**Background**

A salad packing hall moves crates on 1,200 × 800 mm pallets between roller stations on both sides of its aisles. Drivers with trucks now do this in three shifts. The hall needs a driverless vehicle with two powered roller decks that takes on and hands over two pallets at a time. A small builder of special vehicles, mainly a plate and sheet-metal welding shop, will make 30 a year. It has no budget for press tools, and its lathe takes only short work.

**Goals**

- Carry two pallets of 1,000 kg, each up to 1,600 mm high with its crates.
- Keep unwrapped stacks apart and aboard. A leaning stack pushes with up to 500 N at its top, along the vehicle.
- Drive at 1.5 m/s laden, and stop within 1.5 m once the brake bites.
- Work 8 hours from a 48 V supply at a mean of 1.3 kW, then be back at work within 10 minutes.
- Let one fitter reach the drive and electrics within 5 minutes.

**Constraints**

- Stations: rollers 405 mm above the floor, in pairs at 1,170 mm centres, running at 12 m/min both ways. Pallets arrive short side first, up to 30 mm off line.
- At most 3,600 mm long, 1,550 mm wide and 2,550 mm high.
- Turn round within a radius of 3 m.
- Empty mass at most 2,100 kg.
- The hall's navigation reflectors are centred 2,250 mm above the floor and must be seen over the load.
- ISO 3691-4. People are to be detected no higher than 200 mm above the floor.
- Dry, level floor, 5 to 25 °C, no hosing down.
- Works cost below €70,000.

---

**What the load asks of three wheels**

The station pairs fix two decks, one behind the other, 1,170 mm apart. That leaves about 1,260 mm of the permitted length for drive and battery. I put both in a cabinet at the nose.

The heaviest case is 2,100 kg empty plus 2,000 kg of pallets: 4,100 kg. With a steered wheel in the nose and fixed wheels under the rear deck, the wheelbase is 2,330 mm. The front pallet puts (2,625 − 1,455)/2,330 = 50% of its mass on the nose. With drive and battery in the nose, I put 60% of the empty mass there too. The drive wheel then carries about 1,760 kg and each rear wheel about 1,170 kg. The bought gearbox is rated for 2,000 kg, and each rear wheel for 2,000 kg. For the rear wheels that is too little in transfer: as both pallets' centres pass the outer rollers, 540 mm off centre, the near one can carry 1,170 + 2,000 × 540/1,156 = 2,100 kg. Stronger rear wheels have to be chosen.

**The main choices**

| Question | Chosen | Rejected, and why |
|---|---|---|
| Driving and steering | One steered drive wheel, two fixed wheels | Two driven wheels amidships with castors: two drives to buy, and more than three supports need suspension to stay loaded. This upright drive is about 800 mm high, while the deck rollers' undersides are at 329 mm |
| Energy | Lead battery, exchanged from the left | Fixed lithium battery with fast charging: dearer, against the cost aim. The lead battery's 450 kg also presses on the drive wheel |
| Deck drive | One gearmotor per deck, chain loops from roller to roller | Nine motorised rollers: nine drives per deck. One long chain: few teeth in mesh and a tensioner |
| Holding stacks | Three tall frames across the vehicle, tied at the top | Moving side gates: more actuators on sides that must open for every transfer |

**Torque, axis by axis**

| Axis | Need | Available, rated / peak |
|---|---|---|
| Traction | 4,100 × 9.81 × 0.02 × 0.15 m = 121 N m | 220 / 550 N m |
| Steering at standstill | 0.6 × 17,300 N × 0.09 m / 4 = 234 N m | 250 / 500 N m |
| Each deck | (490 N rolling + 400 N accelerating) × 0.038 m = 34 N m | 68 / 140 N m |

The resistance and friction factors are assumptions to be tested.

A 2.5 kW motor stands on the steering axis and drives the 300 mm wheel through 30:1. At 650°/s the vehicle does 1.7 m/s. The 23 N m spring brake gives 690 N m at the wheel, just under the gearbox's 700 N m. That is 4,600 N at the floor, so 4,100 kg stops from 1.7 m/s in 1.7² × 4,100 / (2 × 4,600) = 1.3 m. It needs a grip of 4,600/17,300 = 0.27.

The wheel steers 90° each way, so the vehicle can turn about the middle of its rear axle. Switches trip at 92° and steel posts stop it at 95°. A crossed-roller slewing ring carries the wheel load. It bolts into a register under a 19 mm plate, which hangs on eight M12 screws from wings in the chassis. Nothing is welded to this plate, so its machined seats stay true.

**Decks without chain tensioners**

Nine 76 mm rollers per deck stand 134.9 mm apart. At this pitch a 32-link loop of 10B-1 chain fits two 15-tooth sprockets exactly. Only the motor's loop needs adjustment, and the motor slides on slots.

Rollers 1, 3, 7 and 9 carry coned flanges. They leave 820 mm between them and gather a pallet from 34 mm aside. Small entry rollers at both edges lie 2.6 mm lower and lift a low pallet in two steps.

The gearmotors' brakes hold the pallets: 2.5 N m × 60 / 0.038 m = 3.9 kN at the rollers, if the pallet grips them. A light beam 30 mm outside each pallet end stops the vehicle if a load creeps out.

**A stiff frame under an open deck**

Two 8 mm side plates run from the bumper to the tail. Six 101.6 mm box tubes join them, because the deck must carry the cabinet's roll to the rear wheels. An open channel of the same size and wall would have less than a hundredth of the tube's torsional stiffness.

The rear wheels stand 1,156 mm apart, as wide as the side plates allow. Their forks are welded first and then bored 40 H8 in line.

The partitions' posts are 76 × 38 × 2 mm tube. If one frame takes the whole 500 N without help from the top rails, each post sees about 40 MPa near its foot. The walls below have 3 mm of room at each end and are screwed down through slots, so weld distortion needs no shims.

**Battery, sensors and cables**

The battery stores 48 × 280 = 13.4 kWh; 80% of that lasts 8.3 h at 1.3 kW. Worn to 80% of its first capacity, it lasts only 6.6 h. To keep 8 h until then takes 8 × 1,300/(48 × 0.8 × 0.8) = 340 Ah; whether such cells fit the bay is still to be worked out. It rolls out on eight idler rollers, with no lifting, after its plug and latch are released.

An arch lifts the navigation scanner over the load. Its window spans 2,230 to 2,271 mm, above the top rails at 2,200 mm. Safety scanners at nose and tail look out 145 mm above the floor. Pressure-sensitive edges guard the sides. They act only on touch, and in a tight turn at full speed the nose would swing sideways at up to 1.7 × (2,625 − 20)/2,330 = 1.9 m/s. The safety controller therefore caps the speed by steering angle, so that the sides stop within the rubber's give; this has to be tested, and turns take much longer: 13 mm of give and an assumed 0.13 s to stop allow 0.1 m/s at the nose, or 2.6 × 1.57/0.1 = 41 s for a quarter turn. At the drive wheel the cap is 0.1 × 2,330/2,605 = 0.09 m/s, divided by the sine of the steering angle, so 1.5 m/s is left only within 3° of straight ahead.

The steered drive's cables hang from a clamp over its axis, where they mainly twist. Deck cables run in two ducts: motor leads right, signals left. Slots and four fans cool the cabinet, which the dry hall allows.

**Making thirty a year**

| Pieces | Material | Process and its effect |
|---|---|---|
| Side, nose and drive plates, wings, forks | S355 | Laser-cut; only the drive plate and forks are milled or bored |
| Bulkheads, housings, brackets, covers, bumper, arch | S235 | Laser-cut, folded or rolled; welded groups are powder coated together |
| Cross members, posts, top rails | S235 tube | Sawn square |
| Roller shafts | S235 bright bar | 962 mm is too long for the lathe, so they are sawn, tapped at the ends and ground only at the bearing seats |
| Roller caps, guide flanges | S235 | Turned from hollow bar |
| Steering gears | 42CrMo4; encoder pinion C45 | Turned and hobbed |
| Hood | ABS | Vacuum-formed on one tool; its sides have draft |
| Grip cups | PA12 | Powder-printed, no mould |
| Partition panels, electrical plate | Aluminium 5052-H32 | Laser-cut |
| Docking pads | Acetal | Laser-cut |

Motors, gearbox, wheels, slewing ring, chains, battery, scanners and controls are bought.

**Building it and getting back in**

The chassis is welded and coated. The steered drive is built on a bench and lifted in from below. Rear wheels and electrics follow, then both complete conveyors from above, then walls, partitions, arch, bumper and hood. The battery rolls in near the end.

For service the hood hooks into the bumper and is held by two screws. Each chain guard comes off with three screws while the partitions stay in place.

**Check against the brief**

| Target | Verdict |
|---|---|
| Two 1,000 kg pallets | Missed in transfer: up to 2,100 kg on a rear wheel rated for 2,000 kg. Braking load and frame to be tested |
| 1,600 mm load height | Met: 1,770 mm under the top rails |
| Stacks apart and aboard, 500 N push | Missed: pallets not secured at the open sides. Posts about 40 MPa; wall tops and grip at the open sides to be tested |
| 1.5 m/s | 1.7 m/s by calculation, but only within 3° of straight ahead; to be tested laden |
| Stop in 1.5 m | 1.3 m by calculation; grip to be tested |
| 8 h at 1.3 kW, 48 V | 8.3 h new by calculation, to be tested; missed with a worn battery, 6.6 h |
| Back at work in 10 min; access in 5 min | To be tested |
| Station height, pitch, speed | Met: 405 mm, 1,170 mm, 12 m/min |
| Pallet 30 mm off line | The cones reach 34 mm; to be tested laden |
| Length, width, height | Met: 3,270 × 1,384 × 2,280 mm |
| 3 m turning radius | Met: 2.68 m to the bumper's corner |
| 2,100 kg empty | Estimated 1,700 kg; to be weighed |
| Reflectors at 2,250 mm | Met: window from 2,230 to 2,271 mm |
| Detection below 200 mm | Met: 145 mm |
| ISO 3691-4; 5 to 25 °C | ISO 3691-4 missed for want of side stops; speed cap and the rest to be tested |
| 30 a year | Suits the chosen processes; output to be tested |
| €70,000 | Not costed; the single traction drive, lead battery and lack of press tools serve it |

Three wheels cost stability, so tilt and cornering tests come first. The tightest case is the battery's exchange on the empty vehicle: at 1,700 kg the far rear wheel keeps 680/2 − 450 × 630/1,156 = 95 kg as the battery's centre passes its outer roller, and a 340 Ah battery would leave less. With the front pallet alone in transfer it keeps (680 + 498)/2 − 1,000 × 540/1,156 = 120 kg. Both rest on the assumed 60% at the nose, so the wheel loads must be weighed before these tests. At constant full load the battery lasts less than 8 hours. The deck sides stay open, so pallets depend on brakes and grip. If a motor's chain breaks, the rollers turn freely and 1,000 kg can roll off. Before release each deck side needs a tested low stop that rises for driving and drops for transfer; the model still lacks it, and it adds cost and the actuators I wanted to avoid. It must rise just outside the pallet's end, where the entry rollers now lie. Its place among them, its strength, its drive and the switch that lets the vehicle move only with the stop up have to be worked out.

design.py (build123d, millimetres) builds the pieces and their assembly, and ends with product, the parts list, where each made piece names the folder of its shop programs. Its other words: bodies: what moves as one, the first standing still; joins: how the copies of a body hold; joints: a tree, each at 0 in the pose drawn; couples: gears, screws, belts and cables; rolls: how it runs on the floor; cables: drawn only; order: each copy with the way it comes from, and how far; show: about six seconds of the product at work; along: threaded on before the wire is fixed; carries: the load of its use; yearly: how many are made in a year; spec: the ratings, loads, sizes and flows of such a product; drives: what moves each axis; tools: tool points with their payload. Part 1 of 5:

FILE: design.py
"""Twin roller conveyor AGV. x runs across (+x is its left), y from nose to tail, z up."""
import functools
import itertools
import math

from build123d import *


# Stock sheet and plate
T2, T3, T5, T6, T8, T13, T16, T19, T25 = 1.9, 3.04, 4.76, 6.35, 7.94, 12.7, 15.88, 19.05, 25.4
R2, R3, R5 = 2.5, 4, 10  # inside bend radii of T2, of T3, and of T5 to T8
CLEAR = {3: 3.4, 4: 4.5, 5: 5.5, 6: 6.6, 8: 9, 10: 11, 12: 13.5}  # clearance holes
PITCH = {3: 0.5, 4: 0.7, 5: 0.8, 6: 1, 8: 1.25, 10: 1.5, 12: 1.75}
WELD_NUT = (11, 5, 8, 0.75)  # DIN 929 M6: flats, height, pilot and its length
FLANGE_BOLT = (8, 20, 13, 8.1, 18, 1.2)  # DIN 6921, for slots: thread, long, flats, head, flange and its edge
SPRING_PIN = (3, 24, 0.6)  # ISO 8752: across, long, wall
SLEEVE_D, SLEEVE_HOLE = 9, 9.2  # steel sleeves carry the M6 screws that clamp plastics
FIT_GAP, FIT_SLOT = 3, (15, CLEAR[8])  # what goes in between welded plates stands clear of them, and is screwed down through slots
SIDES = (1, -1)  # left, right
X, Y, Z = Vector(1, 0, 0), Vector(0, 1, 0), Vector(0, 0, 1)

# Chassis
HALF = 660
INSIDE = HALF - T8
SKIRT, DECK, WALL_TOP, ROOF = 45, 390, 658, 1432
NOSE, FRONT, CABINET_END, TAIL = 20, 80, 920, 3270
PROFILE = [(FRONT, 770, 1500), (104, 1000, 1200), (162, 1250, 150), (372, 1470, 130), (600, ROOF, 300)]  # the cabinet's edge: y, z, radius
STOP_NOTCH = [(CABINET_END, 1175, 8), (858, 1150, 15), (858, 1010, 15), (CABINET_END, 985, 8)]
DECK_FROM, DECK_TO, END_WALL_FROM = 990, 3070, 3100
BATTERY_FROM, BATTERY_TO, SILL, LINTEL = 472, 826, 363, 1310
BATTERY_Y = (BATTERY_FROM + BATTERY_TO) / 2
BULKHEAD_Y = BATTERY_FROM - T5
SCAN_Z, SCAN_GAP, SCAN_WEB = 145, 34, -545
NOSE_PLATE_Y, NOSE_PLATE_Z = 86, (270, 455)
SWING_CUT = (230, 371)  # half width and height of the room for the swivelling gearbox
VENTS, VENT_SLOT, VENT_PITCH, FAN_SQUARE = [(320, 1285), (200, 467)], (96, 7), 14, 105
MARKER, MARKER_SCREWS = (315, 890), 24
LIFT_HOLES = [(442, 292, 24), (2290, 148, 44), (2290, 103, 14), (2980, 127, 20)]
HEADER_Y, HEADER_Z, HEADER_SCREWS = (428, 868), (1257, 1390), [(443, 1322), (853, 1322)]
SILL_HATCH, SILL_HATCH_Z, SILL_HATCH_SCREWS = (300, 90), 280, 135
DECK_HATCH, DECK_HATCH_Z, DECK_HATCH_SCREWS = (200, 76), 125, 82
PADS, PAD, PAD_SCREWS = [(446, 498), (854, 498)], (38, 58, 10), 16
EDGE_Z, EDGE_Y, EDGE_HALF, EDGE_LEAD, EDGE_SCREWS = 61, 1690, 1600, 150, [s * v for s in SIDES for v in (460, 1240, 1500)]
SLIT, SLIT_AT, WALL_HOLE = (100, 12), (636, 930), (620, 640)  # in the rear wall of the battery bay: x, z
TAIL_WINDOW, TAIL_WINDOWS = 130, [(100, 261), (282, 400)]  # the rear scanner comes out through the lower and is aimed through the upper
TAIL_HATCH, TAIL_HATCH_Z, TAIL_HATCH_SCREWS = (180, 250), 291, (156, 210)
MEMBER, MEMBER_TOP, MEMBER_HOLE = (101.6, 101.6, T6, 12.7), 150, 28  # closed box tube, as the deck carries the cabinet's roll to the rear wheels
DUCT, DUCT_Z, DUCT_FROM, DUCT_TO = (31.75, 31.75, 3.175), 262, 960, 3020
DUCT_X = INSIDE - DUCT[0] / 2
WAY_D, DECK_WAY, ROOF_WAY = 60, (612, 205), (300, 1370)  # cable holes in the bulkheads: x, z
POWER_WAY = (606, 1240)  # the plug's leads come into the bay above the battery, which rolls out under them
REAR_WAYS = [(s * DECK_WAY[0], DECK_WAY[1]) for s in SIDES]
FRONT_WAYS = REAR_WAYS + [POWER_WAY] + [(s * ROOF_WAY[0], ROOF_WAY[1]) for s in SIDES]

# Bumper and corner panels
BUMPER_TOP, BUMPER_R, BUMPER_SCREWS, BUMPER_SCREW_Y = 512, 40, (118, 447), 70
BUMPER_SLOTS, BUMPER_SLOT = (290, 452), (110, 24)
BUMPER_RIBS, HOOK = (-370, 0, 370), (29, 484, 506)  # each rib hooks behind the hood's lower edge: y, floor, tip
FRONT_SCANNER, REAR_SCANNER = (435, 82), (0, 3207)
SCANNER_SCREWS, SCANNER_JACKS, SCANNER_GAP = (70, 76), [(0, -40), (-42, 24), (42, 24)], 3  # each is levelled on three set screws
CORNER_IN, CORNER_SEAM, CORNER_LOW, CORNER_END = 480, 902, 490, 570
CORNER_WIDE, CORNER_X = INSIDE - CORNER_IN, (INSIDE + CORNER_IN) / 2
CORNER_SCREWS, CORNER_FRONT_SCREWS = [(104, 845), (100, 675), (100, 510)], 52
POCKET_X, POCKET_Z, POCKET_DEEP = (552, 648), (1016, 1192), 62
PENDANT, CORD_X, CORD_ANGLE, CORD_HOLE = (592, 92, 1032), 560, 9, 11

# Hood: drawn in a frame that leans back, with z along the pull of its tool
HOOD_LEAN, HOOD_HALF, HOOD_WALL, HOOD_DRAFT, HOOD_TUCK = 20, 479.4, 3.65, 2.7, 20
HOOD_FRAME = Plane(origin=(0, 103, 480), x_dir=X, z_dir=(0, -math.cos(math.radians(HOOD_LEAN)), math.sin(math.radians(HOOD_LEAN))))
HOOD_ROWS = [  # centre (y, z); scoop floor, scoop rim, crease, flank (x, y, z); corner, seam, root of the side wall (y, z)
    [(24, 380), (25, 24, 380), (70, 24, 380), (320, 24, 380), (360, 24, 380), (26, 380), (86, 380), (300, 380)],
    [(24, 480), (25, 24, 480), (70, 24, 480), (320, 24, 480), (360, 24, 480), (26, 480), (86, 480), (315, 470)],
    [(24, 620), (25, 24, 620), (70, 24, 620), (320, 24, 620), (360, 24, 620), (26, 620), (86, 620), (335, 590)],
    [(25, 740), (25, 25, 740), (60, 25, 740), (330, 25, 740), (365, 26, 740), (32, 740), (86, 735), (360, 700)],
    [(46, 840), (70, 46, 840), (115, 30, 840), (318, 30, 840), (358, 39, 840), (50, 840), (92, 835), (385, 790)],
    [(60, 1000), (125, 60, 1000), (175, 37, 1000), (282, 37, 1000), (335, 58, 1000), (76, 1000), (112, 990), (415, 900)],
    [(66, 1160), (162, 66, 1160), (212, 44, 1160), (252, 44, 1160), (315, 76, 1160), (108, 1155), (146, 1142), (445, 1000)],
    [(68, 1245), (168, 68, 1245), (220, 47, 1245), (250, 47, 1245), (310, 86, 1240), (128, 1225), (164, 1208), (460, 1055)],
    [(70, 1290), (170, 70, 1290), (222, 48, 1293), (250, 48, 1293), (310, 94, 1286), (144, 1264), (178, 1244), (470, 1090)],
    [(108, 1330), (172, 108, 1330), (222, 90, 1338), (250, 90, 1338), (315, 152, 1322), (190, 1304), (212, 1282), (480, 1120)],
    [(215, 1445), (178, 215, 1445), (225, 197, 1452), (255, 197, 1452), (325, 250, 1432), (290, 1412), (308, 1388), (495, 1155)],
    [(268, 1502), (180, 268, 1502), (226, 254, 1512), (260, 254, 1512), (335, 318, 1498), (360, 1482), (370, 1452), (508, 1180)],
    [(350, 1494), (180, 350, 1494), (226, 350, 1500), (265, 350, 1500), (345, 390, 1488), (418, 1477), (421, 1448), (525, 1200)],
    [(560, 1455), (180, 560, 1455), (226, 560, 1456), (270, 560, 1456), (350, 560, 1456), (560, 1454), (560, 1426), (560, 1220)]]
CONSOLE_Y, CONSOLE_HALF, CONSOLE_R = (630, 984), (143, 163), 28  # in the hood's frame: bottom, top
CONSOLE_FLOOR, CONSOLE_KNEE, CONSOLE_SLOPE = 250, 762, 21
CONSOLE_RIM = [(665, 281), (728, 302, 30), (752, 303, 30), (984, 211)]
SCREEN_AT, SCREEN_BODY, SCREEN_SCREWS = 112, (240, 156), (256, 130)
BUTTON_Y, BUTTONS = 672, {"key": -105, "start": -52, "selector": 0, "stop": 88}
LEDS = [(x, 712) for x in (-84, -42, 0, 42)]
GRIP, GRIP_SIZE, GRIP_FLOOR, GRIP_BASE = (424, 852), (34, 106), 140, 4
DISH_X, DISH_Y, DISH_DEEP, DISH_BLEND = (335, 2 * HOOD_HALF), (755, 955), 6, 30  # the shallow recess that each grip sits in
HOOD_BRACKET_SCREWS = (1392, 1412)

# Arch
ARCH_FOOT_X, ARCH_BEND_Z, ARCH_TOP, ARCH_LEAN, ARCH_R = 412, 1482, 2140, 12, 60
ARCH_FRONT, ARCH_REAR = [(590, 1590), (256, ARCH_TOP)], [(798, 1630), (422, ARCH_TOP)]  # knee and top of each edge: y, z
ARCH_WINDOW = [(622, 1627, 14), (752, 1627, 14), (516, 1950, 14), (428, 1950, 14)]
ARCH_LAMP, ARCH_HOLE, ARCH_FLANGE = (418, 2026), (452, 1978), 38
ARCH_BOLTS, ARCH_WAY, ARCH_WAY_D = [(385, y) for y in (630, 670, 720)], (380, 762), 30
NAV_Y, NAV_SCREWS = 342, [(-40, -35), (40, -35), (0, 45)]
OBSTACLE_FRAME = Plane(origin=(125, 240, 2018), x_dir=X, z_dir=(0, -math.cos(math.radians(30)), math.sin(math.radians(30))))
OBSTACLE_HALF, OBSTACLE_SCREWS = 52, [(0, 22), (22, 78)]
AERIALS = [(-50, 620), (50, 620)]

# Decks, housings and partitions
DIVIDER_Y, BAY_PITCH, BAY_HALF = 2040, 1170, 445
BAYS = {"front": DIVIDER_Y - BAY_PITCH / 2, "rear": DIVIDER_Y + BAY_PITCH / 2}
HOUSING_HALF = INSIDE - FIT_GAP
WALL_HALF, LEDGE_Z, END_LOW, FACE_HALF, SENSOR_Z = 57.5, 430, 338, HOUSING_HALF - T25 - T3, 478
FACE_LOW, GUARD_LOW, GUARD_GAP, GUARD_SCREWS = 414, 300, 4, [(x, -20) for x in (-470, 0, 470)]
BASE_HALF = BAY_PITCH / 2 - BAY_HALF
LEDGE = BASE_HALF - WALL_HALF
FRONT_FACE, END_FACE = BAYS["front"] - BAY_HALF - LEDGE, BAYS["rear"] + BAY_HALF + LEDGE
HOUSING_SCREWS = {"divider": [(DIVIDER_Y - 98, 362), (DIVIDER_Y + 98, 362)], "front wall": [(862, 618), (862, 592), (904, 597)], "end wall": [(3090, 365), (3235, 365), (3180, 605), (3180, 631)]}
LUG_X, LUG_SCREWS, LEDGE_X, LEDGE_SCREWS = 630, (-20, 20), 607, (-98, 98)  # the screws that hold the walls and the divider down
RIB_X, RIB_LOW, RIB_DEEP, GUARD_END_LOW = 578, 490, (15, 45), 352
EAR_Z, SIDE_BEAM = (505, 550), (630, 536)  # a light beam along each side sees a pallet that overhangs: x, z
PHOTOCELLS, STATION_X, STATION_SCREWS = (-400, 540), 580, [(-20, -27), (20, 27)]
STATION_WIDE, STATION_HIGH, CABINET_STOP = 68, (22, 44, 47), (604, 884, 1078)
STOP_FOOT, STOP_BACK, STOP_BRACKET_SCREWS = 55, CABINET_STOP[1] - BATTERY_TO - T5, [(s * 18, -38) for s in SIDES]
STOP_NUTS = [(s * (CABINET_STOP[0] + out), CABINET_STOP[2] + up) for s in SIDES for up, out in STOP_BRACKET_SCREWS]
PARTITIONS = (889, DIVIDER_Y, DIVIDER_Y + BAY_PITCH)
POST, RAIL = (38.1, 76.2, 2, 3), (38.1, 25.4, 2, 3)  # box tube: across, along or high, wall, corner
PARTITION_HALF, PARTITION_TOP, PANEL_BORDER = 495, 2175, 25
POST_X, POST_LONG, SPIGOT, SPIGOT_SCREWS = PARTITION_HALF - POST[0] / 2, PARTITION_TOP - WALL_TOP, (68, 110), (20, 38)
POST_FOOT_X, POST_FOOT_THREAD, POST_WAY_X = PARTITION_HALF - POST[2] - T16 / 2, 16, 467
POST_HOLES, POST_TAB, POST_TAB_HOLE, POST_TAB_Y, POST_TAB_Z = (695, 820), (40, 30), 26, PARTITIONS[2] + 15, (2105, 1985)
POST_HOLE_D, POST_WAY_Z = 8, WALL_TOP + POST_HOLES[1]  # the post sensor's lead goes in at the upper hole
RAIL_TAB, RAIL_TAB_X = (44, 18), 430

# Conveyors: v runs along the rollers from the middle of a bay
CHAIN_PITCH, CHAIN_TEETH, CHAIN_LINKS = 15.875, 15, 32  # ISO 606 10B-1
CHAIN_R = CHAIN_PITCH / 2 / math.sin(math.pi / CHAIN_TEETH)
ROLLER_PITCH = (CHAIN_LINKS - CHAIN_TEETH) / 2 * CHAIN_PITCH
ROLLERS = [(k - 4) * ROLLER_PITCH for k in range(9)]
ROLLER_D, ROLLER_WALL, ROLLER_Z, TUBE_V = 76.2, 3.175, 367, (-446.2, 452)
FLANGED, FLANGE_D, FLANGE_WIDE, FLANGE_V = (0, 2, 6, 8), 120, 28, 410
FLANGE_BORE, FLANGE_RIM, FLANGE_LAND = ROLLER_D + 0.4, 4, 2  # the cones gather a pallet from 34 aside
RAIL_V, RAIL_HALF, RAIL_TOP, RAIL_FOOT, RAIL_BOLT_V = (-453, 509), 612, 395, 92, 72
RAIL_BOLTS = [k * ROLLER_PITCH for k in (-2.5, -0.5, 0.5, 2.5)]
SUPPORT, END_PLAY = 2, 0.8  # at each end of a roller: the support ring, and the room beside it
CHAIN_ROWS, HEAD_END, BEARING = (471, 496), RAIL_V[1] - SUPPORT - END_PLAY, (20, 47, 14)  # 6204
BEARING_BORE = BEARING[1] - 0.02  # the outer ring turns, so it sits tight; the inner slides on its seat
TRAY_V, TRAY_Z, GUARD_HOLE = 449, 296, ROLLER_D + 9
MOTOR_ANGLE, MOTOR_FACE_V, MOTOR_SQUARE = 84, 448, 90
MOTOR_AT = (ROLLERS[0] + ROLLER_PITCH * math.cos(math.radians(MOTOR_ANGLE)), ROLLER_Z - ROLLER_PITCH * math.sin(math.radians(MOTOR_ANGLE)))
IDLER_D, ENTRY_X, ENTRY_Z, ENTRY_PITCH, ENTRY_AXLE = 40, 629, 382.5, 286, 12.7
ENTRY_SCREWS, ENTRY_SCREW_Z, LUG_TOP = (-325, 0, 325), 335, 16

# Wheels and steering
STEER_Y, WHEEL_D, WHEEL_WIDE, AXLE_Z = 295, 300, 100, 150
SPUR_RATIO, BEVEL_RATIO, LAYSHAFT_X = 4, 7.5, -100
HEAD_Z, GEAR_HIGH, GEAR_FACE, GEAR_BOSS, SLEW = (306, 366), 25, 22, 218, (160, 295, 35)
SLEW_Z = HEAD_Z[1] + GEAR_HIGH
MOTOR_Z, REGISTER, REGISTER_D = SLEW_Z + SLEW[2], 3, SLEW[1] + 0.1
PLATE_Z, PLATE_HALF, PLATE_BORE = MOTOR_Z - REGISTER, 340, 240
PLATE_TOP = PLATE_Z + T19
MODULE, RING_TEETH, PINION_TEETH, BACKLASH = 3, 105, 21, 0.2
PINION_X = MODULE * (RING_TEETH + PINION_TEETH) / 2
PINION_Z, PINION_FACE, PINION_HIGH, PILOT_D, FLANGE_SQUARE = 368, 24, 38, 72, 72
INNER_PCD, OUTER_PCD, WHEEL_PCD, BRAKE_PCD = 184, 270, 100, 132
MOTOR_TOP, BRAKE_HIGH = 690, 64
STOP_POSTS, LIMIT_SWITCHES = (180, 54), (175, 64)  # radius, degrees to each side of +x: the switches trip at 92 degrees of steering, the posts stop it at 95
POST_D, STOP_POST_LONG, POST_BORE, POST_TIGHT, POST_HEAD = 31.75, 114, 32, 0.04, (38.1, 6)
WING_BOLTS = [(x, y) for x in (165, 315) for y in (-173, 145)]  # from the steering axis
REAR_Y, REAR_D, REAR_X, REAR_HUB, PIN_D, FORK_HALF = BAYS["rear"], 250, 578, 110, 40, 150
FORK_GAP = REAR_HUB + 1
KEEPER_SCREWS = [(32, -20), (32, 20)]

# Battery
BATTERY, BATTERY_ROLLERS, BATTERY_ROLLER_Z = (1130, 320, 770), [s * x for s in SIDES for x in (135, 300, 465, 630)], 385
BATTERY_Z = BATTERY_ROLLER_Z + IDLER_D / 2
BATTERY_AXLE, BATTERY_AXLE_HOLE, BATTERY_HUB = 15.875, 16.5, 344
BAR_Z, BAR_HALF, BAR_BOLTS, PLUG_Z = 490, 171, (-100, 100), 745
BUFFER, BATTERY_STOP_HIGH = (40, 30, 23), 70  # across, high, stud
GUIDE, GUIDE_Z = (550, 14), 440  # half length and depth of the strips that keep the battery from sliding fore and aft
FLAG, RAMP = (657, 1253, 70, 80), 15
LATCH_SCREWS, LATCH_FLANGE = [(x, y) for x in (535, 630) for y in (595, 690)], (15, 20)  # the latch's flange under the roof: rim round the screws, thick
LATCH_PLAY = 1  # how far the battery can roll between its buffers and the latch bolt

# Electrical plate
PANEL_HALF, PANEL_Z, PANEL_Y, DEVICE_FOOT = 450, (560, 1230), BULKHEAD_Y - T6, 4.5
PANEL_SCREWS = [(x, z) for x in (-430, 430) for z in (PANEL_Z[0] + 14, PANEL_Z[1] - 14)]
HANGER_Y, HANGER_Z, HANGER_HALF, HANGER_SCREWS = STEER_Y - 8, 1255, 42, [(s * 25, 1205) for s in SIDES]
FRONT_NUTS = PANEL_SCREWS + [(s * GRIP[0], z) for s in SIDES for z in HOOD_BRACKET_SCREWS]
DEVICES = {  # wide, high, deep; where each sits: x, z
    "Traction inverter": ((200, 200, 85), [(310, 690)]), "Servo drive": ((110, 150, 60), [(-300, 690), (-380, 905), (-260, 905)]),
    "Contactor": ((60, 80, 75), [(250, 905), (165, 905)]), "Precharge unit": ((60, 40, 40), [(160, 790)]), "Fuse holder": ((44, 90, 45), [(340, 905)]),
    "Converter": ((130, 70, 55), [(300, 1125)]), "Fuse block": ((64, 96, 45), [(70, 905), (150, 1125)]), "Horn": ((70, 70, 55), [(-170, 720)]),
    "Vehicle computer": ((230, 80, 70), [(-310, 1125)]), "Safety controller": ((200, 80, 90), [(-30, 1125)]),
    "Brake relay": ((45, 100, 85), [(-10, 905)]), "Console connector": ((44, 70, 50), [(-162, 1125)])}
BOARD, BOARD_AT, BOARD_HOLES, STANDOFF = (110, 80, 1.6), (-110, 905), (100, 70), 10
BOARD_INPUTS, BOARD_OUTPUTS = [(-34, 30), (-12, 30), (22, 30)], [(-32, -31), (0, -31), (32, -31)]  # plugs: supply, brake relay, control; traction brake, conveyor brakes, lamps
TIE_HALF, TIE_FOOT, TIE_FACE, TIE_Z, TIE_HIGH, TIE_SCREW_X = 400, 40, 354, 1035, 30, 425  # the rail that the loom is tied to
TIE_SCREWS = [(s * TIE_SCREW_X, TIE_Z) for s in SIDES]
TIES, LOOM_Y = (-390, -190, 20, 215, 390), 336
BUNDLE_HOLDER, CABLE_HOLDER, HOLDER_BASE = (28, 40), (19, 20), 3  # base and loop
SIDE_HOLDERS, ARCH_HOLDERS, CONSOLE_HOLDER = (980, 780, 580, 380), (1700, 1880), (-125, 735)
CLAMP_HOLES = [(-13, -10, 11), (0, -16, 11), (13, -10, 11), (-9, 10, 6), (9, 10, 6), (0, 0, 5)]  # x, y, cable: three phases, two encoder leads, brake


# ---------------------------------------------------------------- modelling helpers

def polar(r, degrees):
    return r * math.cos(math.radians(degrees)), r * math.sin(math.radians(degrees))


def circle_of(d, count, start=0):
    return [polar(d / 2, start + 360 * k / count) for k in range(count)]


def square_of(a, b=None):
    return [(s * a / 2, t * (b or a) / 2) for s in SIDES for t in SIDES]


def between(a, b, level):
    """First coordinate of the line from a to b where its second is level."""
    return a[0] + (b[0] - a[0]) * (level - a[1]) / (b[1] - a[1])


def outline(points):
    """A face through corners (u, v) or (u, v, radius)."""
    spots, ends = [Vector(*p[:2]) for p in points], []
    for k, p in enumerate(spots):
        r = points[k][2] if len(points[k]) > 2 else 0
        a, b = (spots[k - 1] - p).normalized(), (spots[(k + 1) % len(spots)] - p).normalized()
        half = math.acos(max(-1, min(1, a.dot(b)))) / 2
        ends.append((p + a * r / math.tan(half), p + (a + b).normalized() * (r / math.sin(half) - r), p + b * r / math.tan(half)) if r else (p,))
    edges = []
    for this, after in zip(ends, ends[1:] + ends[:1]):
        if len(this) == 3:
            edges.append(Edge.make_three_point_arc(*this))
        edges.append(Edge.make_line(this[-1], after[0]))
    face = Face(Wire(edges))
    return face if face.normal_at().Z > 0 else -face


def folded(path, t):
    """Section of a sheet that lies to the left of path; a corner's third number is its inside radius."""
    spots = [Vector(*p[:2]) for p in path]
    left = [Z.cross((b - a).normalized()) for a, b in zip(spots, spots[1:])]
    near, far = [], []
    for p, given, a, b in zip(spots, path, left[:1] + left, left + left[-1:]):
        q, r, inward = p + (a + b) * t / (1 + a.dot(b)), given[2] if len(given) > 2 else 0, a.cross(b).Z > 0
        near.append((p.X, p.Y, r and r + t * inward))
        far.append((q.X, q.Y, r and r + t * (not inward)))
    return outline(near + far[::-1])


def mirrored(half):
    """A symmetric outline from its half at positive u."""
    return half + [(-p[0], *p[1:]) for p in half[::-1]]


def prism(face, plane, start, end, mode=Mode.ADD):
    extrude(plane.offset(start) * face, amount=end - start, dir=plane.z_dir, mode=mode)


def block(xs, ys, zs, mode=Mode.ADD):
    with Locations((sum(xs) / 2, sum(ys) / 2, sum(zs) / 2)):
        Box(*(abs(b - a) for a, b in (xs, ys, zs)), mode=mode)


def rods(d, points, along, long, mode=Mode.ADD):
    """Cylinders that start at the points."""
    with Locations(*[Plane(Vector(p), z_dir=along).location for p in points]):
        Cylinder(d / 2, long, align=(Align.CENTER, Align.CENTER, Align.MIN), mode=mode)


def holes(d, points, along, deep):
    rods(d, points, along, deep, Mode.SUBTRACT)


def circles(d, points):
    with Locations(*points):
        Circle(d / 2, mode=Mode.SUBTRACT)


def slots(size, points, rotation=0):
    with Locations(*points):
        SlotOverall(*size, rotation=rotation, mode=Mode.SUBTRACT)


def turned(points, mode=Mode.ADD):
    """Revolves a half section (r, z) about z."""
    revolve(Plane.XZ * outline(points), Axis.Z, mode=mode)


def tube_section(wide, high, wall, r):
    RectangleRounded(wide, high, r)
    RectangleRounded(wide - 2 * wall, high - 2 * wall, r - wall, mode=Mode.SUBTRACT)


# ---------------------------------------------------------------- chassis

def make_side_plate():
    with BuildPart() as plate:
        with BuildSketch(Plane.YZ):
            add(outline([(FRONT, SKIRT), *PROFILE, (CABINET_END, ROOF, 10), *STOP_NOTCH, (CABINET_END, 480, 10), (DECK_FROM, DECK, 10), (DECK_TO, DECK, 6), (DECK_TO, 450, 10),
                         (END_WALL_FROM, 490, 10), (END_WALL_FROM, WALL_TOP, 5), (TAIL, WALL_TOP), (TAIL, SCAN_Z + SCAN_GAP / 2), (TAIL - 90, SCAN_Z + 9, 6), (TAIL - 90, SCAN_Z - 9, 6), (TAIL, SCAN_Z - SCAN_GAP / 2), (TAIL, SKIRT)]))
            with Locations((BATTERY_Y, (SILL + LINTEL) / 2)):
                RectangleRounded(BATTERY_TO - BATTERY_FROM, LINTEL - SILL, 8, mode=Mode.SUBTRACT)
            with Locations((BATTERY_Y, SILL_HATCH_Z)):
                RectangleRounded(230, 56, 8, mode=Mode.SUBTRACT)
            with Locations(*[(y, DECK_HATCH_Z) for y in BAYS.values()]):
                RectangleRounded(120, 52, 8, mode=Mode.SUBTRACT)
            slots(VENT_SLOT, [(y, z + k * VENT_PITCH) for y, z in VENTS for k in range(-3, 4)])
            for y, z, d in LIFT_HOLES:
                circles(d, [(y, z)])
            circles(11, [MARKER, (EDGE_LEAD, EDGE_Z)])  # leads of the marker lamp and the contact edge
            circles(CLEAR[4], [(y + a, z + b) for y, z in VENTS for a, b in square_of(FAN_SQUARE)])
            circles(CLEAR[6], CORNER_SCREWS)
            circles(7, [(EDGE_Y + v, EDGE_Z) for v in EDGE_SCREWS])  # ISO 273 coarse, as the rail is long
            circles(CLEAR[8], [(y + v, ENTRY_SCREW_Z) for y in BAYS.values() for v in ENTRY_SCREWS] + [p for some in HOUSING_SCREWS.values() for p in some])
            circles(4, [(MARKER[0] + s * MARKER_SCREWS, MARKER[1]) for s in SIDES])
            circles(6, [(BATTERY_Y + s * SILL_HATCH_SCREWS, SILL_HATCH_Z) for s in SIDES] + [(y + s * DECK_HATCH_SCREWS, DECK_HATCH_Z) for y in BAYS.values() for s in SIDES]
                    + [(y, z + s * PAD_SCREWS) for y, z in PADS for s in SIDES])
            circles(8, HEADER_SCREWS)
        extrude(amount=T8 / 2, both=True)
    return plate.part


def bulkhead_holes(ways, nuts):
    circles(BATTERY_AXLE_HOLE, [(x, BATTERY_ROLLER_Z) for x in BATTERY_ROLLERS])
    circles(WAY_D, ways)
    circles(WELD_NUT[2] + 0.1, nuts)


def make_front_bulkhead():
    with BuildPart() as plate:
        with BuildSketch(Plane.XZ):
            add(outline(mirrored([(SWING_CUT[0], SWING_CUT[1], 30), (SWING_CUT[0], SKIRT), (INSIDE, SKIRT), (INSIDE, ROOF), (HOOD_HALF - 2, ROOF, 5), (HOOD_HALF - 2, ROOF + 28, 10)])))
            bulkhead_holes(FRONT_WAYS, FRONT_NUTS)
        extrude(amount=T5)
    return plate.part


def make_rear_bulkhead():
    with BuildPart() as plate:
        with BuildSketch(Plane.XZ):
            add(outline(mirrored([(INSIDE, SKIRT), (INSIDE, ROOF)])))
            bulkhead_holes(REAR_WAYS, STOP_NUTS)
            slots(SLIT, [(s * SLIT_AT[0], SLIT_AT[1]) for s in SIDES], 90)
            circles(11, [(s * WALL_HOLE[0], WALL_HOLE[1]) for s in SIDES])
        extrude(amount=-T5)
    return plate.part


def make_stop_bracket():
    half = STATION_WIDE / 2
    with BuildPart() as bracket:
        prism(folded([(T5 - STOP_BACK, -STOP_FOOT), (T5 - STOP_BACK, -T5, R5), (half, -T5)], T5), Plane.XZ, -half, half)
        holes(CLEAR[4], STATION_SCREWS, -Z, T5)
        holes(CLEAR[6], [(-STOP_BACK, *p) for p in STOP_BRACKET_SCREWS], X, T5)
    return bracket.part


def make_roof():
    with BuildPart() as plate:
        with BuildSketch():
            add(outline(mirrored([(INSIDE, BATTERY_FROM), (INSIDE, BATTERY_TO)])))
            circles(8, [(s * x, y) for s in SIDES for x, y in ARCH_BOLTS])
            circles(ARCH_WAY_D, [(s * ARCH_WAY[0], ARCH_WAY[1]) for s in SIDES])
            circles(8, AERIALS)
            circles(CLEAR[8], LATCH_SCREWS)
        extrude(amount=-T8)
    return plate.part


def make_nose_plate():
    with BuildPart() as plate:
        with BuildSketch(Plane.XZ):
            add(outline(mirrored([(INSIDE, z) for z in NOSE_PLATE_Z])))
        extrude(amount=-T8)
    return plate.part


def make_tail_plate():
    with BuildPart() as plate:
        with BuildSketch(Plane.XZ):
            add(outline(mirrored([(INSIDE, SKIRT), (INSIDE, WALL_TOP)])))
            slots((2 * INSIDE - 40, SCAN_GAP), [(0, SCAN_Z)])
            for low, high in TAIL_WINDOWS:
                add(outline(mirrored([(TAIL_WINDOW / 2, low, 6), (TAIL_WINDOW / 2, high, 6)])), mode=Mode.SUBTRACT)
            circles(6, [(x, TAIL_HATCH_Z + z) for x, z in square_of(*TAIL_HATCH_SCREWS)])
        extrude(amount=T5)
    return plate.part


def make_scanner_shelf():
    with BuildPart() as plate:
        with BuildSketch():
            RectangleRounded(110, 2 * (TAIL - T5 - REAR_SCANNER[1]), 4)
            circles(CLEAR[6], square_of(*SCANNER_SCREWS))
            circles(6, SCANNER_JACKS)
        extrude(amount=-T8)
    return plate.part


# ---------------------------------------------------------------- covers on the sides

def make_header_cover():
    (y0, y1), (z0, z1) = HEADER_Y, HEADER_Z
    with BuildPart() as cover:
        with BuildSketch(Plane.YZ):
            add(outline([(y0, z0, 6), (576, z0, 3), (576, 1346, 6), (590, 1346, 6), (590, 1303, 3), (702, 1303, 3), (702, z0, 3), (y1, z0, 6), (y1, z1, 8), (y0, z1, 8)]))
            circles(CLEAR[8], HEADER_SCREWS)
        extrude(amount=T3 / 2, both=True)
    return cover.part


def hatch(size, screws, slot, slot_z):
    with BuildPart() as cover:
        with BuildSketch():
            RectangleRounded(*size, 10)
            circles(CLEAR[6], [(s * screws, 0) for s in SIDES])
            slots(slot, [(0, slot_z)])
        extrude(amount=T3)
    return cover.part


def make_sill_hatch():
    return hatch(SILL_HATCH, SILL_HATCH_SCREWS, (26, 9), 20)


def make_deck_hatch():
    return hatch(DECK_HATCH, DECK_HATCH_SCREWS, (86, 36), 0)


def make_tail_hatch():
    with BuildPart() as cover:
        with BuildSketch():
            RectangleRounded(*TAIL_HATCH, 10)
            circles(CLEAR[6], square_of(*TAIL_HATCH_SCREWS))
        extrude(amount=T3)
    return cover.part


def make_docking_pad():
    with BuildPart() as pad:
        with BuildSketch():
            RectangleRounded(*PAD[:2], 3)
            circles(SLEEVE_HOLE, [(0, s * PAD_SCREWS) for s in SIDES])
        extrude(amount=PAD[2])
    return pad.part


# ---------------------------------------------------------------- bumper and corner panels

def make_bumper():
    corner = (HALF - BUMPER_R, NOSE + BUMPER_R)
    with BuildPart() as bumper:
        prism(folded([(-HALF, FRONT), (-HALF, NOSE, BUMPER_R - T3), (HALF, NOSE, BUMPER_R - T3), (HALF, FRONT)], T3), Plane.XY, SKIRT, BUMPER_TOP)
        with BuildSketch(Plane.XZ):
            with Locations(*[(s * BUMPER_SLOTS[0], BUMPER_SLOTS[1]) for s in SIDES]):
                SlotOverall(*BUMPER_SLOT)
            with Locations((FRONT_SCANNER[0], SCAN_Z + 32)):  # notch in front of the scanner's display
                RectangleRounded(44, 64, 4)
            with Locations((0, SCAN_Z)):
                Rectangle(2 * corner[0], SCAN_GAP)
            with Locations((SCAN_WEB, SCAN_Z)):  # a web ties the lip to the skirt
                Rectangle(6, SCAN_GAP, mode=Mode.SUBTRACT)
        extrude(amount=-NOSE - 2 * T3, mode=Mode.SUBTRACT)
        for s in SIDES:  # the scan slot runs round the corners and widens there
            ways = [Plane((s * corner[0], corner[1], SCAN_Z), x_dir=Z, z_dir=(s * math.sin(math.radians(a)), -math.cos(math.radians(a)), 0)) for a in (12, 40)]
            for way, wide, high in zip(ways, (30, 42), (SCAN_GAP, 54)):
                shape = Wire.make_rect if high == SCAN_GAP else lambda a, b: Wire([Edge.make_ellipse(a / 2, b / 2)])
                loft([way.offset(r) * Face(shape(high, wide * r / BUMPER_R)) for r in (BUMPER_R - 12, BUMPER_R + 4)], ruled=True, mode=Mode.SUBTRACT)
        holes(CLEAR[6], [(-HALF, BUMPER_SCREW_Y, z) for z in BUMPER_SCREWS], X, 2 * HALF)
    return bumper.part


def make_bumper_ledge():
    with BuildPart() as ledge:
        with BuildSketch():
            add(outline([(450, NOSE + T3), (HALF - T3, NOSE + T3, BUMPER_R - T3), (HALF - T3, FRONT), (481, FRONT), (475, 39, 34), (450, 28)]))
        extrude(amount=T3 / 2, both=True)
    return ledge.part


def make_scan_baffle():
    """Stiffens the bumper's lip and keeps the floor's glare out of the slot."""
    x, edge = FRONT_SCANNER[0], HALF - BUMPER_R
    with BuildPart() as baffle:
        with BuildSketch():
            add(outline([(-edge, NOSE + T3), (edge, NOSE + T3), (edge, FRONT, 5), (x + 52, FRONT, 5), (x + 52, 32, 5), (x - 52, 32, 5), (x - 52, FRONT, 5), (-edge, FRONT, 5)]))
        extrude(amount=-T3)
    return baffle.part


def make_bumper_rib():
    """Passes a knock on to the nose plate, and holds the hood's lower edge."""
    (hook, floor, tip), front, back, (low, high) = HOOK, NOSE + T3, NOSE_PLATE_Y - 0.5, NOSE_PLATE_Z
    with BuildPart() as rib:
        with BuildSketch(Plane.YZ):
            add(outline([(front, low + 10), (back, low + 10, 3), (back, high, 10), (hook + 14, tip, 4), (hook + 4, tip, 2), (hook, floor + 10), (hook, floor), (front, floor)]))
        extrude(amount=T5 / 2, both=True)
    return rib.part


def make_bumper_tab():
    with BuildPart() as tab:
        with BuildSketch():
            add(outline([(FRONT - BUMPER_SCREW_Y, -38), (FRONT - BUMPER_SCREW_Y, 38), (-9, 20, 4), (-9, -20, 4)]))
            circles(6, [(0, 0)])
        extrude(amount=T13 / 2, both=True)
    return tab.part


def on_profile(k, z):
    """The point of the cabinet's edge at height z, on the straight that follows its corner k."""
    return between(PROFILE[k], PROFILE[k + 1], z), z


def panel_strip(path):
    """A corner panel's section: path is its outer face, from the top down."""
    return folded([(*p[:2], p[2] - T2) if len(p) > 2 else p for p in path], T2)


SEAM_FRAME = Plane((0, *on_profile(0, CORNER_SEAM)), x_dir=X, z_dir=(0, PROFILE[0][1] - PROFILE[1][1], PROFILE[1][0] - PROFILE[0][0]))
SEAM_SCREWS = [(s * CORNER_FRONT_SCREWS, -17) for s in SIDES]


def make_lower_corner_panel():
    with BuildPart() as panel:
        prism(panel_strip([on_profile(0, CORNER_SEAM - 0.5), PROFILE[0], (FRONT, CORNER_LOW)]), Plane.YZ, -CORNER_WIDE / 2, CORNER_WIDE / 2)
        holes(CLEAR[6], [SEAM_FRAME.from_local_coords((*p, 1)) for p in SEAM_SCREWS], -SEAM_FRAME.z_dir, 5)
    return panel.part


def make_corner_rib():
    with BuildPart() as rib:
        with BuildSketch(Plane.YZ):
            y, z = on_profile(0, 866)
            add(outline([(FRONT + T2, CORNER_LOW + 4), (FRONT + T2, PROFILE[0][1], PROFILE[0][2]), (y + T2 + 0.05, z), (122, z, 5), (122, CORNER_LOW + 4, 5)]))
            circles(6, CORNER_SCREWS)
        extrude(amount=T8 / 2, both=True)
    return rib.part


def make_seam_strip():
    with BuildPart() as strip:
        with BuildSketch():
            with Locations((0, -7)):
                RectangleRounded(140, 48, 3)
            circles(6, SEAM_SCREWS)
        extrude(amount=-T6)
    return strip.part


POCKET_FRAME = Plane((0, *on_profile(1, POCKET_Z[1])), x_dir=X, z_dir=(0, PROFILE[1][1] - PROFILE[2][1], PROFILE[2][0] - PROFILE[1][0]))
POCKET_HIGH = POCKET_Z[1] - POCKET_Z[0]


def on_blend(k, x, degrees):
    """The frame on the rounded corner k of the cabinet's edge, where that leans back by so many degrees."""
    before, corner, after = (Vector(x, *p[:2]) for p in PROFILE[k - 1:k + 2])
    a, b, r = (before - corner).normalized(), (after - corner).normalized(), PROFILE[k][2]
    centre, out = corner + (a + b).normalized() * r / math.sin(math.radians(a.get_angle(b) / 2)), Vector(0, *polar(1, 180 - degrees))
    return Plane(centre + out * r, x_dir=X, z_dir=out)


CORD_FRAME = on_blend(1, CORD_X, CORD_ANGLE)


def upper_corner_panel(pocket):
    (y0, z0, _), (y1, z1, _) = PROFILE[3:5]
    with BuildPart() as panel:
        prism(panel_strip([(CORNER_END, between((z0, y0), (z1, y1), CORNER_END)), *PROFILE[3:0:-1], on_profile(0, CORNER_SEAM + 0.5)]), Plane.YZ, -CORNER_WIDE / 2, CORNER_WIDE / 2)
        if pocket:
            x0, x1 = (x - CORNER_X for x in POCKET_X)
            prism(outline([(x0, 0, 3), (x1, 0, 3), (x1, -POCKET_HIGH, 3), (x0, -POCKET_HIGH, 3)]), POCKET_FRAME, -6, 2, Mode.SUBTRACT)
            holes(CORD_HOLE, [CORD_FRAME.from_local_coords((-CORNER_X, 0, 2))], -CORD_FRAME.z_dir, 6)
    return panel.part


def make_left_corner_panel():
    return upper_corner_panel(True)


def make_right_corner_panel():
    return upper_corner_panel(False)


def make_pendant_pocket():
    """A tray behind the left corner panel, open toward the side plate."""
    x0, x1, back, low = POCKET_X[0] - T2, INSIDE - 0.5, -POCKET_DEEP, -POCKET_HIGH - T2
    with BuildPart() as tray:
        prism(folded([(low, -T2 - 1.3), (low, back, R2), (T2, back, R2), (T2, -T2)], T2), Plane.YZ, x0 + T2 + R2 + 1, x1)
        prism(folded([(x0, -T2 - 1.2), (x0, back, R2), (x0 + 20, back)], T2), Plane.XZ, R2 + 1, -low - T2 - R2 - 1)
    return tray.part


def make_pendant_cradle():
    """A cup of floor, lip, back and two ears; the ears reach back to the pocket and are welded to it."""
    half, front, back, lip, high, relief = 30.5, -27.2, 26.5, 32, 68, R2 + 1
    wall = [POCKET_FRAME.from_local_coords((0, v, T2 - POCKET_DEEP)) - Vector(PENDANT) for v in (0, -POCKET_HIGH)]
    tail = [(between(*[(p.Y, p.Z) for p in wall], z), z) for z in (12, high)]
    ear = [(front + relief, -T2), (back - relief, -T2), (back - relief, 12, 2), *tail, (front + relief, high, 4), (front + relief, lip, 2), (10, lip, 4), (10, 12, 4), (front + relief, 12, 2)]
    with BuildPart() as cradle:
        prism(folded([(-half - T2, high), (-half - T2, -T2, R2), (half + T2, -T2, R2), (half + T2, high)], T2), Plane.XZ, -120, -front)
        prism(outline(ear), Plane.YZ, -half - T2, half + T2, Mode.INTERSECT)
        prism(folded([(front - T2, lip), (front - T2, -T2, R2), (back + T2, -T2, R2), (back + T2, lip)], T2), Plane.YZ, relief - half, half - relief)
    return cradle.part


# ---------------------------------------------------------------- hood and console

def smoothed(points, times):
    """Cuts the corners of a control polygon; its ends stay."""
    for _ in range(times):
        points = [points[0], *[a + (b - a) * f for a, b in zip(points, points[1:]) for f in (0.25, 0.75)][1:-1], points[-1]]
    return points


def evenly(rows, count):
    """So many rows at even steps: a loft through uneven sections bulges."""
    run = [0]
    for a, b in zip(rows, rows[1:]):
        run.append(run[-1] + sum((q - p).length for p, q in zip(a, b)))
    out = []
    for i in range(count):
        s = run[-1] * i / (count - 1)
        k = max(k for k in range(len(rows) - 1) if run[k] <= s)
        out.append([p + (q - p) * ((s - run[k]) / (run[k + 1] - run[k])) for p, q in zip(rows[k], rows[k + 1])])
    return out


def heading(line, k):
    return sum(((b - a).normalized() for a, b in zip(line[max(k - 1, 0):k + 1], line[max(k - 1, 0) + 1:k + 2])), Vector())


def dished(p):
    """Sinks a point of the hood that lies in the recess round a grip."""
    inside = lambda v, span: max(0, min(1, (v - span[0]) / DISH_BLEND, (span[1] - v) / DISH_BLEND))
    return p - Z * (DISH_DEEP * inside(abs(p.X), DISH_X) * inside(p.Y, DISH_Y))


@functools.cache
def hood_net():
    """Control points of the hood's outer face in its own frame, row by row, each with the way it moves for 1 mm of offset."""
    rows = []
    for centre, *middle, corner, seam, root in HOOD_ROWS:
        corner, seam, root = (HOOD_FRAME.to_local_coords(Vector(0, *p)) for p in (corner, seam, root))
        past = corner + (seam - corner) * 2
        wall = [Vector(HOOD_HALF - p.Z * math.tan(math.radians(HOOD_DRAFT)), p.Y, p.Z) for p in (corner, past, past + (root - past) * 0.5, root)]
        half = [HOOD_FRAME.to_local_coords(Vector(p)) for p in middle] + wall
        rows.append([Vector(-p.X, p.Y, p.Z) for p in half[::-1]] + [HOOD_FRAME.to_local_coords(Vector(0, *centre))] + half)
    net = evenly(list(zip(*(smoothed(list(column), 3) for column in zip(*rows)))), 56)
    net = [[dished(p) for p in smoothed(row, 2)] for row in net]
    columns = list(zip(*net))
    mitre = lambda row, j: 2 / heading(row, j).length if 0 < j < len(row) - 1 else 1
    return [[(p, heading(row, j).cross(heading(columns[j], i)).normalized() * mitre(row, j)) for j, p in enumerate(row)] for i, row in enumerate(net)]


def hood_curves(inset):
    """Curves across the hood, moved in from its face by inset; they run on past the rim."""
    net = hood_net()
    for i, row in enumerate(net):
        points = [p - n * inset for p, n in row]
        if i in (0, len(net) - 1):  # the two ends stay flat
            end = Plane(row[0][0], x_dir=X, z_dir=X.cross(row[len(row) // 2][0] - row[0][0]))
            points = [p - end.z_dir * (p - end.origin).dot(end.z_dir) for p in points]
        last = len(points) - 2
        yield Edge.make_bspline(points, [0, 0, *range(last + 1), last, last], 2)


@functools.cache
def hood_body(inset):
    """All that lies under those curves."""
    return Solid.make_loft([Wire([curve, Edge.make_line(curve @ 1, curve @ 0)]) for curve in hood_curves(inset)])


def console_outline(grow=0.0, past=0.0, top_r=0.0):
    (y0, y1), (low, high) = CONSOLE_Y, CONSOLE_HALF
    return outline(mirrored([(low + grow, y0 - grow, CONSOLE_R + grow), (high + grow + past * (high - low) / (y1 - y0), y1 + past, top_r)]))


def hood_openings():
    return [console_outline(0.2, 8, 7)] + [Pos(s * GRIP[0], GRIP[1]) * outline([(*p, 7) for p in mirrored([(GRIP_SIZE[0] / 2, t * GRIP_SIZE[1] / 2) for t in SIDES])]) for s in SIDES]


def make_hood():  # vacuum-formed ABS
    with BuildPart() as hood:
        add(Solid.make_loft([Wire([a, Edge.make_line(a @ 1, b @ 1), b, Edge.make_line(b @ 0, a @ 0)]) for a, b in zip(hood_curves(0), hood_curves(HOOD_WALL))]))
        block((-600, 600), (-HOOD_TUCK, 1200), (0, 400), Mode.INTERSECT)
        for opening in hood_openings():
            prism(opening, Plane.XY, 120, 400, Mode.SUBTRACT)
    return hood.part


def grip_cup(side):
    """A finger pocket whose rim lies on the hood's slope."""
    wide, long = GRIP_SIZE
    face = Plane((0, 0, 192 - DISH_DEEP), x_dir=(1, 0, -0.33 * side), z_dir=(0.33 * side, 0.43, 1))
    with BuildPart() as cup:
        with BuildSketch(Plane.XY.offset(GRIP_FLOOR)):
            RectangleRounded(wide + 10, long + 12, 3)
        extrude(amount=100)
        split(bisect_by=face.offset(5), keep=Keep.BOTTOM)
        add(Pos(-side * GRIP[0], -GRIP[1], 0.5) * hood_body(0), mode=Mode.SUBTRACT)
        with BuildSketch(Plane.XY.offset(GRIP_FLOOR)):
            RectangleRounded(wide - 0.3, long - 0.3, 6.85)
        extrude(amount=100)
        split(bisect_by=face.offset(5), keep=Keep.BOTTOM)
        with BuildSketch(Plane.XY.offset(GRIP_FLOOR + GRIP_BASE)):
            RectangleRounded(wide - 6, long - 6, 4)
        extrude(amount=100, mode=Mode.SUBTRACT)
        holes(SLEEVE_HOLE, [(0, 0, GRIP_FLOOR)], Z, GRIP_BASE)
    return cup.part


def make_left_grip():
    return grip_cup(1)


def make_right_grip():
    return grip_cup(-1)


def make_hood_bracket():
    low, seat, knee = (HOOD_FRAME.from_local_coords((0, GRIP[1] + y, GRIP_FLOOR)) for y in (-16, 0, 40))
    with BuildPart() as bracket:
        prism(folded([(BULKHEAD_Y - T6, HOOD_BRACKET_SCREWS[1] + 12), (BULKHEAD_Y - T6, knee.Z, R5), (knee.Y, knee.Z, R5), (low.Y, low.Z)], T6), Plane.YZ, -20, 20)
        holes(6, [seat], -HOOD_FRAME.z_dir, T6)
        holes(CLEAR[6], [(0, BULKHEAD_Y, z) for z in HOOD_BRACKET_SCREWS], -Y, T6)
    return bracket.part


def console_floor_z(y):
    return CONSOLE_FLOOR - max(y - CONSOLE_KNEE, 0) * math.tan(math.radians(CONSOLE_SLOPE))


SCREEN_FRAME = Plane((0, CONSOLE_KNEE + polar(SCREEN_AT, CONSOLE_SLOPE)[0], CONSOLE_FLOOR - polar(SCREEN_AT, CONSOLE_SLOPE)[1]), x_dir=X, z_dir=(0, *polar(1, 90 - CONSOLE_SLOPE)))


def make_console_floor():
    (y0, y1), top = CONSOLE_Y, CONSOLE_Y[1] + T2
    with BuildPart() as floor:
        prism(folded([(y1, CONSOLE_RIM[-1][1]), (y1, console_floor_z(y1), R2), (CONSOLE_KNEE, CONSOLE_FLOOR, R2), (y0, CONSOLE_FLOOR)], T2), Plane.YZ, -200, 200)
        prism(console_outline(past=T2 + 1), Plane.XY, 0, 400, Mode.INTERSECT)
        prism(outline([(*p, 2) for p in mirrored([(SCREEN_BODY[0] / 2 + 1, s * (SCREEN_BODY[1] / 2 + 1)) for s in SIDES])]), SCREEN_FRAME, -4, 1, Mode.SUBTRACT)
        holes(CLEAR[4], [SCREEN_FRAME.from_local_coords((*p, 1)) for p in square_of(*SCREEN_SCREWS)], -SCREEN_FRAME.z_dir, 5)
        holes(22.3, [(x, BUTTON_Y, CONSOLE_FLOOR) for x in BUTTONS.values()], -Z, T2)  # IEC 60947 22 mm controls
        holes(8.2, [(*p, CONSOLE_FLOOR) for p in LEDS], -Z, T2)
    return floor.part

def make_console_wall():
    (y0, y1), (low, high) = CONSOLE_Y, CONSOLE_HALF
    with BuildPart() as wall:
        prism(folded([(-high, y1), (-low, y0, CONSOLE_R - T3), (low, y0, CONSOLE_R - T3), (high, y1)], T3), Plane.XY, 150, 320)
        end = y1 - 0.4
        prism(outline([(y0 - 1, CONSOLE_FLOOR), (CONSOLE_KNEE, CONSOLE_FLOOR), (end - 5, console_floor_z(end - 5)), (end, console_floor_z(end) + 6), (end, CONSOLE_RIM[-1][1]), *CONSOLE_RIM[-2::-1], (y0 - 1, CONSOLE_RIM[0][1])]),
              Plane.YZ, -200, 200, Mode.INTERSECT)
    return wall.part


# ---------------------------------------------------------------- arch

def arch_x(z):
    return ARCH_FOOT_X - max(z - ARCH_BEND_Z, 0) * math.tan(math.radians(ARCH_LEAN))


def cheek_frame(side):
    """The outer face of a cheek: u is the vehicle's y, v runs up the cheek from its bend."""
    return Plane((side * ARCH_FOOT_X, 0, ARCH_BEND_Z), x_dir=Y, z_dir=(math.cos(math.radians(ARCH_LEAN)), 0, side * math.sin(math.radians(ARCH_LEAN))))


def on_cheek(y, z, *radius):
    return y, (z - ARCH_BEND_Z) / math.cos(math.radians(ARCH_LEAN)), *radius


def make_arch_skin():
    turn = 90 - ARCH_LEAN
    centre = Vector(arch_x(ARCH_TOP) - ARCH_R * math.tan(math.radians(turn / 2)), 0, ARCH_TOP - ARCH_R)
    shoulder = centre.Z + polar(ARCH_R, ARCH_LEAN)[1]
    with BuildPart() as skin:
        prism(folded([(ARCH_FOOT_X, ROOF + 0.5), (ARCH_FOOT_X, ARCH_BEND_Z, R3), (arch_x(ARCH_TOP), ARCH_TOP, ARCH_R - T3), (0, ARCH_TOP)], T3), Plane.XZ, -ARCH_REAR[0][0], -ARCH_FRONT[1][0])
        for edge, away in ((ARCH_FRONT, 200), (ARCH_REAR, 850)):
            corners = [(edge[0][0], ROOF - 20), (*edge[0], 60), (between(*edge, shoulder), shoulder), (away, shoulder), (away, ROOF - 20)]
            prism(outline([on_cheek(*p) for p in corners]), cheek_frame(1), -25, 10, Mode.SUBTRACT)
            cuts = []  # round the shoulder the edge stays square to the sheet
            for k in range(7):
                a = ARCH_LEAN + turn * k / 6
                y = between(*edge, shoulder) + (edge[1][0] - between(*edge, shoulder)) * math.sin(math.pi * k / 12)
                cuts.append(Face(Wire.make_polygon([centre + Vector(polar(r, a)[0], v, polar(r, a)[1]) for r, v in ((45, y), (70, y), (70, away), (45, away))])))
            loft(cuts, mode=Mode.SUBTRACT)
        block((0, centre.X), (ARCH_REAR[1][0], 850), (ARCH_TOP - 10, ARCH_TOP), Mode.SUBTRACT)
        prism(outline([on_cheek(*p) for p in ARCH_WINDOW]), cheek_frame(1), -T3, 0, Mode.SUBTRACT)
        for at, d in ((ARCH_LAMP, 22.3), (ARCH_HOLE, 11)):
            holes(d, [cheek_frame(1).from_local_coords(on_cheek(*at))], -cheek_frame(1).z_dir, T3)
        mirror(about=Plane.YZ)
        holes(CLEAR[6], [(x, NAV_Y + y, ARCH_TOP) for x, y in NAV_SCREWS], -Z, T3)
        holes(26, [(0, NAV_Y, ARCH_TOP)], -Z, T3)
    return skin.part


def flange_frame(edge):
    """The plane of an edge of the arch: v runs up from its knee, the normal points forward."""
    return Plane((0, *edge[0]), x_dir=X, z_dir=(0, edge[0][1] - edge[1][1], edge[1][0] - edge[0][0]))


def arch_flange(edge, deep, drop):
    """An inverted U that closes one edge of the skin; deep is the height of its top bar."""
    stretch = 1 / flange_frame(edge).y_dir.Z
    low, top = edge[0][1] + 3, ARCH_TOP - T3 - drop
    at = lambda z, inset, r=0: (arch_x(z + drop) - T3 / math.cos(math.radians(ARCH_LEAN)) - 0.05 - inset, (z - edge[0][1]) * stretch, r)
    with BuildPart() as flange:
        with BuildSketch():
            half = [at(top - deep, ARCH_FLANGE, 30), at(low, ARCH_FLANGE), at(low, 0), at(top, 0, ARCH_R * stretch)]
            add(outline(half + [(-u, v, r) for u, v, r in half[::-1]]))
        extrude(amount=-T3)
    return flange.part


def make_arch_front_flange():
    return arch_flange(ARCH_FRONT, 36, 1.8)


def make_arch_rear_flange():
    return arch_flange(ARCH_REAR, 105, 0.2)


def make_left_arch_foot():
    inner = lambda z: arch_x(z) - T3 / math.cos(math.radians(ARCH_LEAN)) - 0.05
    (y0, z0), (y1, z1) = ARCH_FRONT[0], ARCH_REAR[0]
    with BuildPart() as foot:
        prism(folded([(y0, z0), (y0, ROOF, R3), (y1, ROOF, R3), (y1, z1)], T3), Plane.YZ, 300, ARCH_FOOT_X)
        prism(outline([(inner(ROOF), ROOF), (inner(ROOF), ARCH_BEND_Z), (inner(z1), z1), (inner(z1) - ARCH_FLANGE, z1), (inner(ROOF) - ARCH_FLANGE - 12, ARCH_BEND_Z), (inner(ROOF) - ARCH_FLANGE - 12, ROOF)]), Plane.XZ, -900, 0, Mode.INTERSECT)
        holes(CLEAR[8], [(*p, ROOF) for p in ARCH_BOLTS], Z, T3)
        holes(ARCH_WAY_D, [(*ARCH_WAY, ROOF)], Z, T3)
    return foot.part


def make_right_arch_foot():
    with BuildPart() as foot:
        add(make_left_arch_foot())
        mirror(about=Plane.YZ, mode=Mode.REPLACE)
    return foot.part


def make_sensor_cheek():
    """Holds the obstacle scanner; the arc lets it be aimed."""
    pivot, lock = (OBSTACLE_FRAME.from_local_coords((0, *p)) for p in OBSTACLE_SCREWS)
    pivot, lock = Vector(pivot.Y, pivot.Z), Vector(lock.Y, lock.Z)
    aim = math.degrees(math.atan2((lock - pivot).Y, (lock - pivot).X))
    edge = lambda z: (between(*ARCH_FRONT, z), z)
    with BuildPart() as cheek:
        with BuildSketch(Plane.YZ):
            add(outline([(150, 2032, 12), (236, 2002, 12), (300, 2030, 8), (292, 2076), edge(2100), edge(2134), (170, 2100, 20)]))
            circles(CLEAR[6], [pivot])
            with Locations(pivot):
                SlotArc(Edge.make_three_point_arc(*[polar((lock - pivot).length, aim + a) for a in (-12, 8, 28)]), CLEAR[6], mode=Mode.SUBTRACT)
        extrude(amount=T3 / 2, both=True)
    return cheek.part


# ---------------------------------------------------------------- deck housings and partitions

def deck_face(ears):
    """The wall's face lies on y = 0 and the deck toward -y."""
    with BuildPart() as face:
        with BuildSketch(Plane.XZ):
            ear = [(FACE_HALF, EAR_Z[0]), *[(HOUSING_HALF - T8, z, 3) for z in EAR_Z], (FACE_HALF, EAR_Z[1])] * ears
            add(outline(mirrored([(FACE_HALF, FACE_LOW), *ear, (FACE_HALF, WALL_TOP - T8)])))
            slots((2 * FACE_HALF - 60, CLEAR[8]), [(0, SENSOR_Z)])
            if ears:
                slots((220, 52), [(s * 450, 606) for s in SIDES])
                circles(CLEAR[8], [(s * SIDE_BEAM[0], SIDE_BEAM[1]) for s in SIDES])
        extrude(amount=-T3)
    return face.part


def make_chain_guard():
    """Comes off with three screws, and frees the chains and the rollers' ends."""
    with BuildPart() as guard:
        prism(folded([(-GUARD_GAP, LEDGE_Z), (-LEDGE, LEDGE_Z, R3), (-LEDGE, GUARD_LOW)], T3), Plane.YZ, 1 - FACE_HALF, FACE_HALF - 1)
        with BuildSketch(Plane.XZ):
            with Locations(*[(x, GUARD_LOW) for x in ROLLERS]):
                SlotCenterToCenter(2 * (ROLLER_Z - GUARD_LOW), GUARD_HOLE, rotation=90)
        extrude(amount=LEDGE, mode=Mode.SUBTRACT)
        holes(7, [(*p, LEDGE_Z) for p in GUARD_SCREWS], -Z, T3)  # ISO 273 coarse, as the tabs are welded
    return guard.part


def make_guard_end():
    front, top = T3 - LEDGE, LEDGE_Z - T3
    with BuildPart() as end:
        with BuildSketch(Plane.YZ):
            add(outline([(front, GUARD_END_LOW), (-GUARD_GAP, GUARD_END_LOW, 3), (-GUARD_GAP, top), (front, top, R3 + 1)]))
        extrude(amount=T3 / 2, both=True)
    return end.part


def make_guard_tab():
    reach = -GUARD_SCREWS[0][1]
    with BuildPart() as tab:
        with BuildSketch():
            add(outline(mirrored([(12, -12, 4), (20, reach)])))
            circles(6, [(0, 0)])
        extrude(amount=-T6)
    return tab.part


def make_divider_face():
    return deck_face(False)


def make_wall_face():
    return deck_face(True)


def make_wall_rib():
    top = WALL_TOP - T8
    with BuildPart() as rib:
        with BuildSketch(Plane.YZ):
            add(outline([(T3, RIB_LOW), (T3 + RIB_DEEP[0], RIB_LOW, 3), (T3 + RIB_DEEP[1], top), (T3, top)]))
        extrude(amount=T5 / 2, both=True)
    return rib.part


def housing_top(half, ys, stations, lugs, ways=()):
    with BuildPart() as top:
        with BuildSketch():
            add(outline(mirrored([(half, y, 2) for y in ys])))
            slots(FIT_SLOT, square_of(2 * POST_FOOT_X, 2 * SPIGOT_SCREWS[0]) + [(s * LUG_X, y) for s in SIDES for y in LUG_SCREWS] * lugs)
            if stations:
                circles(CLEAR[4], [(s * STATION_X + a, b) for s in SIDES for a, b in STATION_SCREWS])
                circles(18, [(s * STATION_X, 0) for s in SIDES])
            for way in ways:
                circles(11, [way])
        extrude(amount=-T8)
    return top.part


def make_divider_top():
    return housing_top(FACE_HALF + T3, (-WALL_HALF, WALL_HALF), stations=True, lugs=False)


def make_end_wall_top():
    return housing_top(HOUSING_HALF, (END_FACE - PARTITIONS[2], TAIL - T5 - FIT_GAP - PARTITIONS[2]), stations=True, lugs=True, ways=[(POST_WAY_X, 0)])


def make_front_wall_top():
    return housing_top(HOUSING_HALF, (BATTERY_TO + T5 + 18 - PARTITIONS[0], FRONT_FACE - PARTITIONS[0]), stations=False, lugs=True)
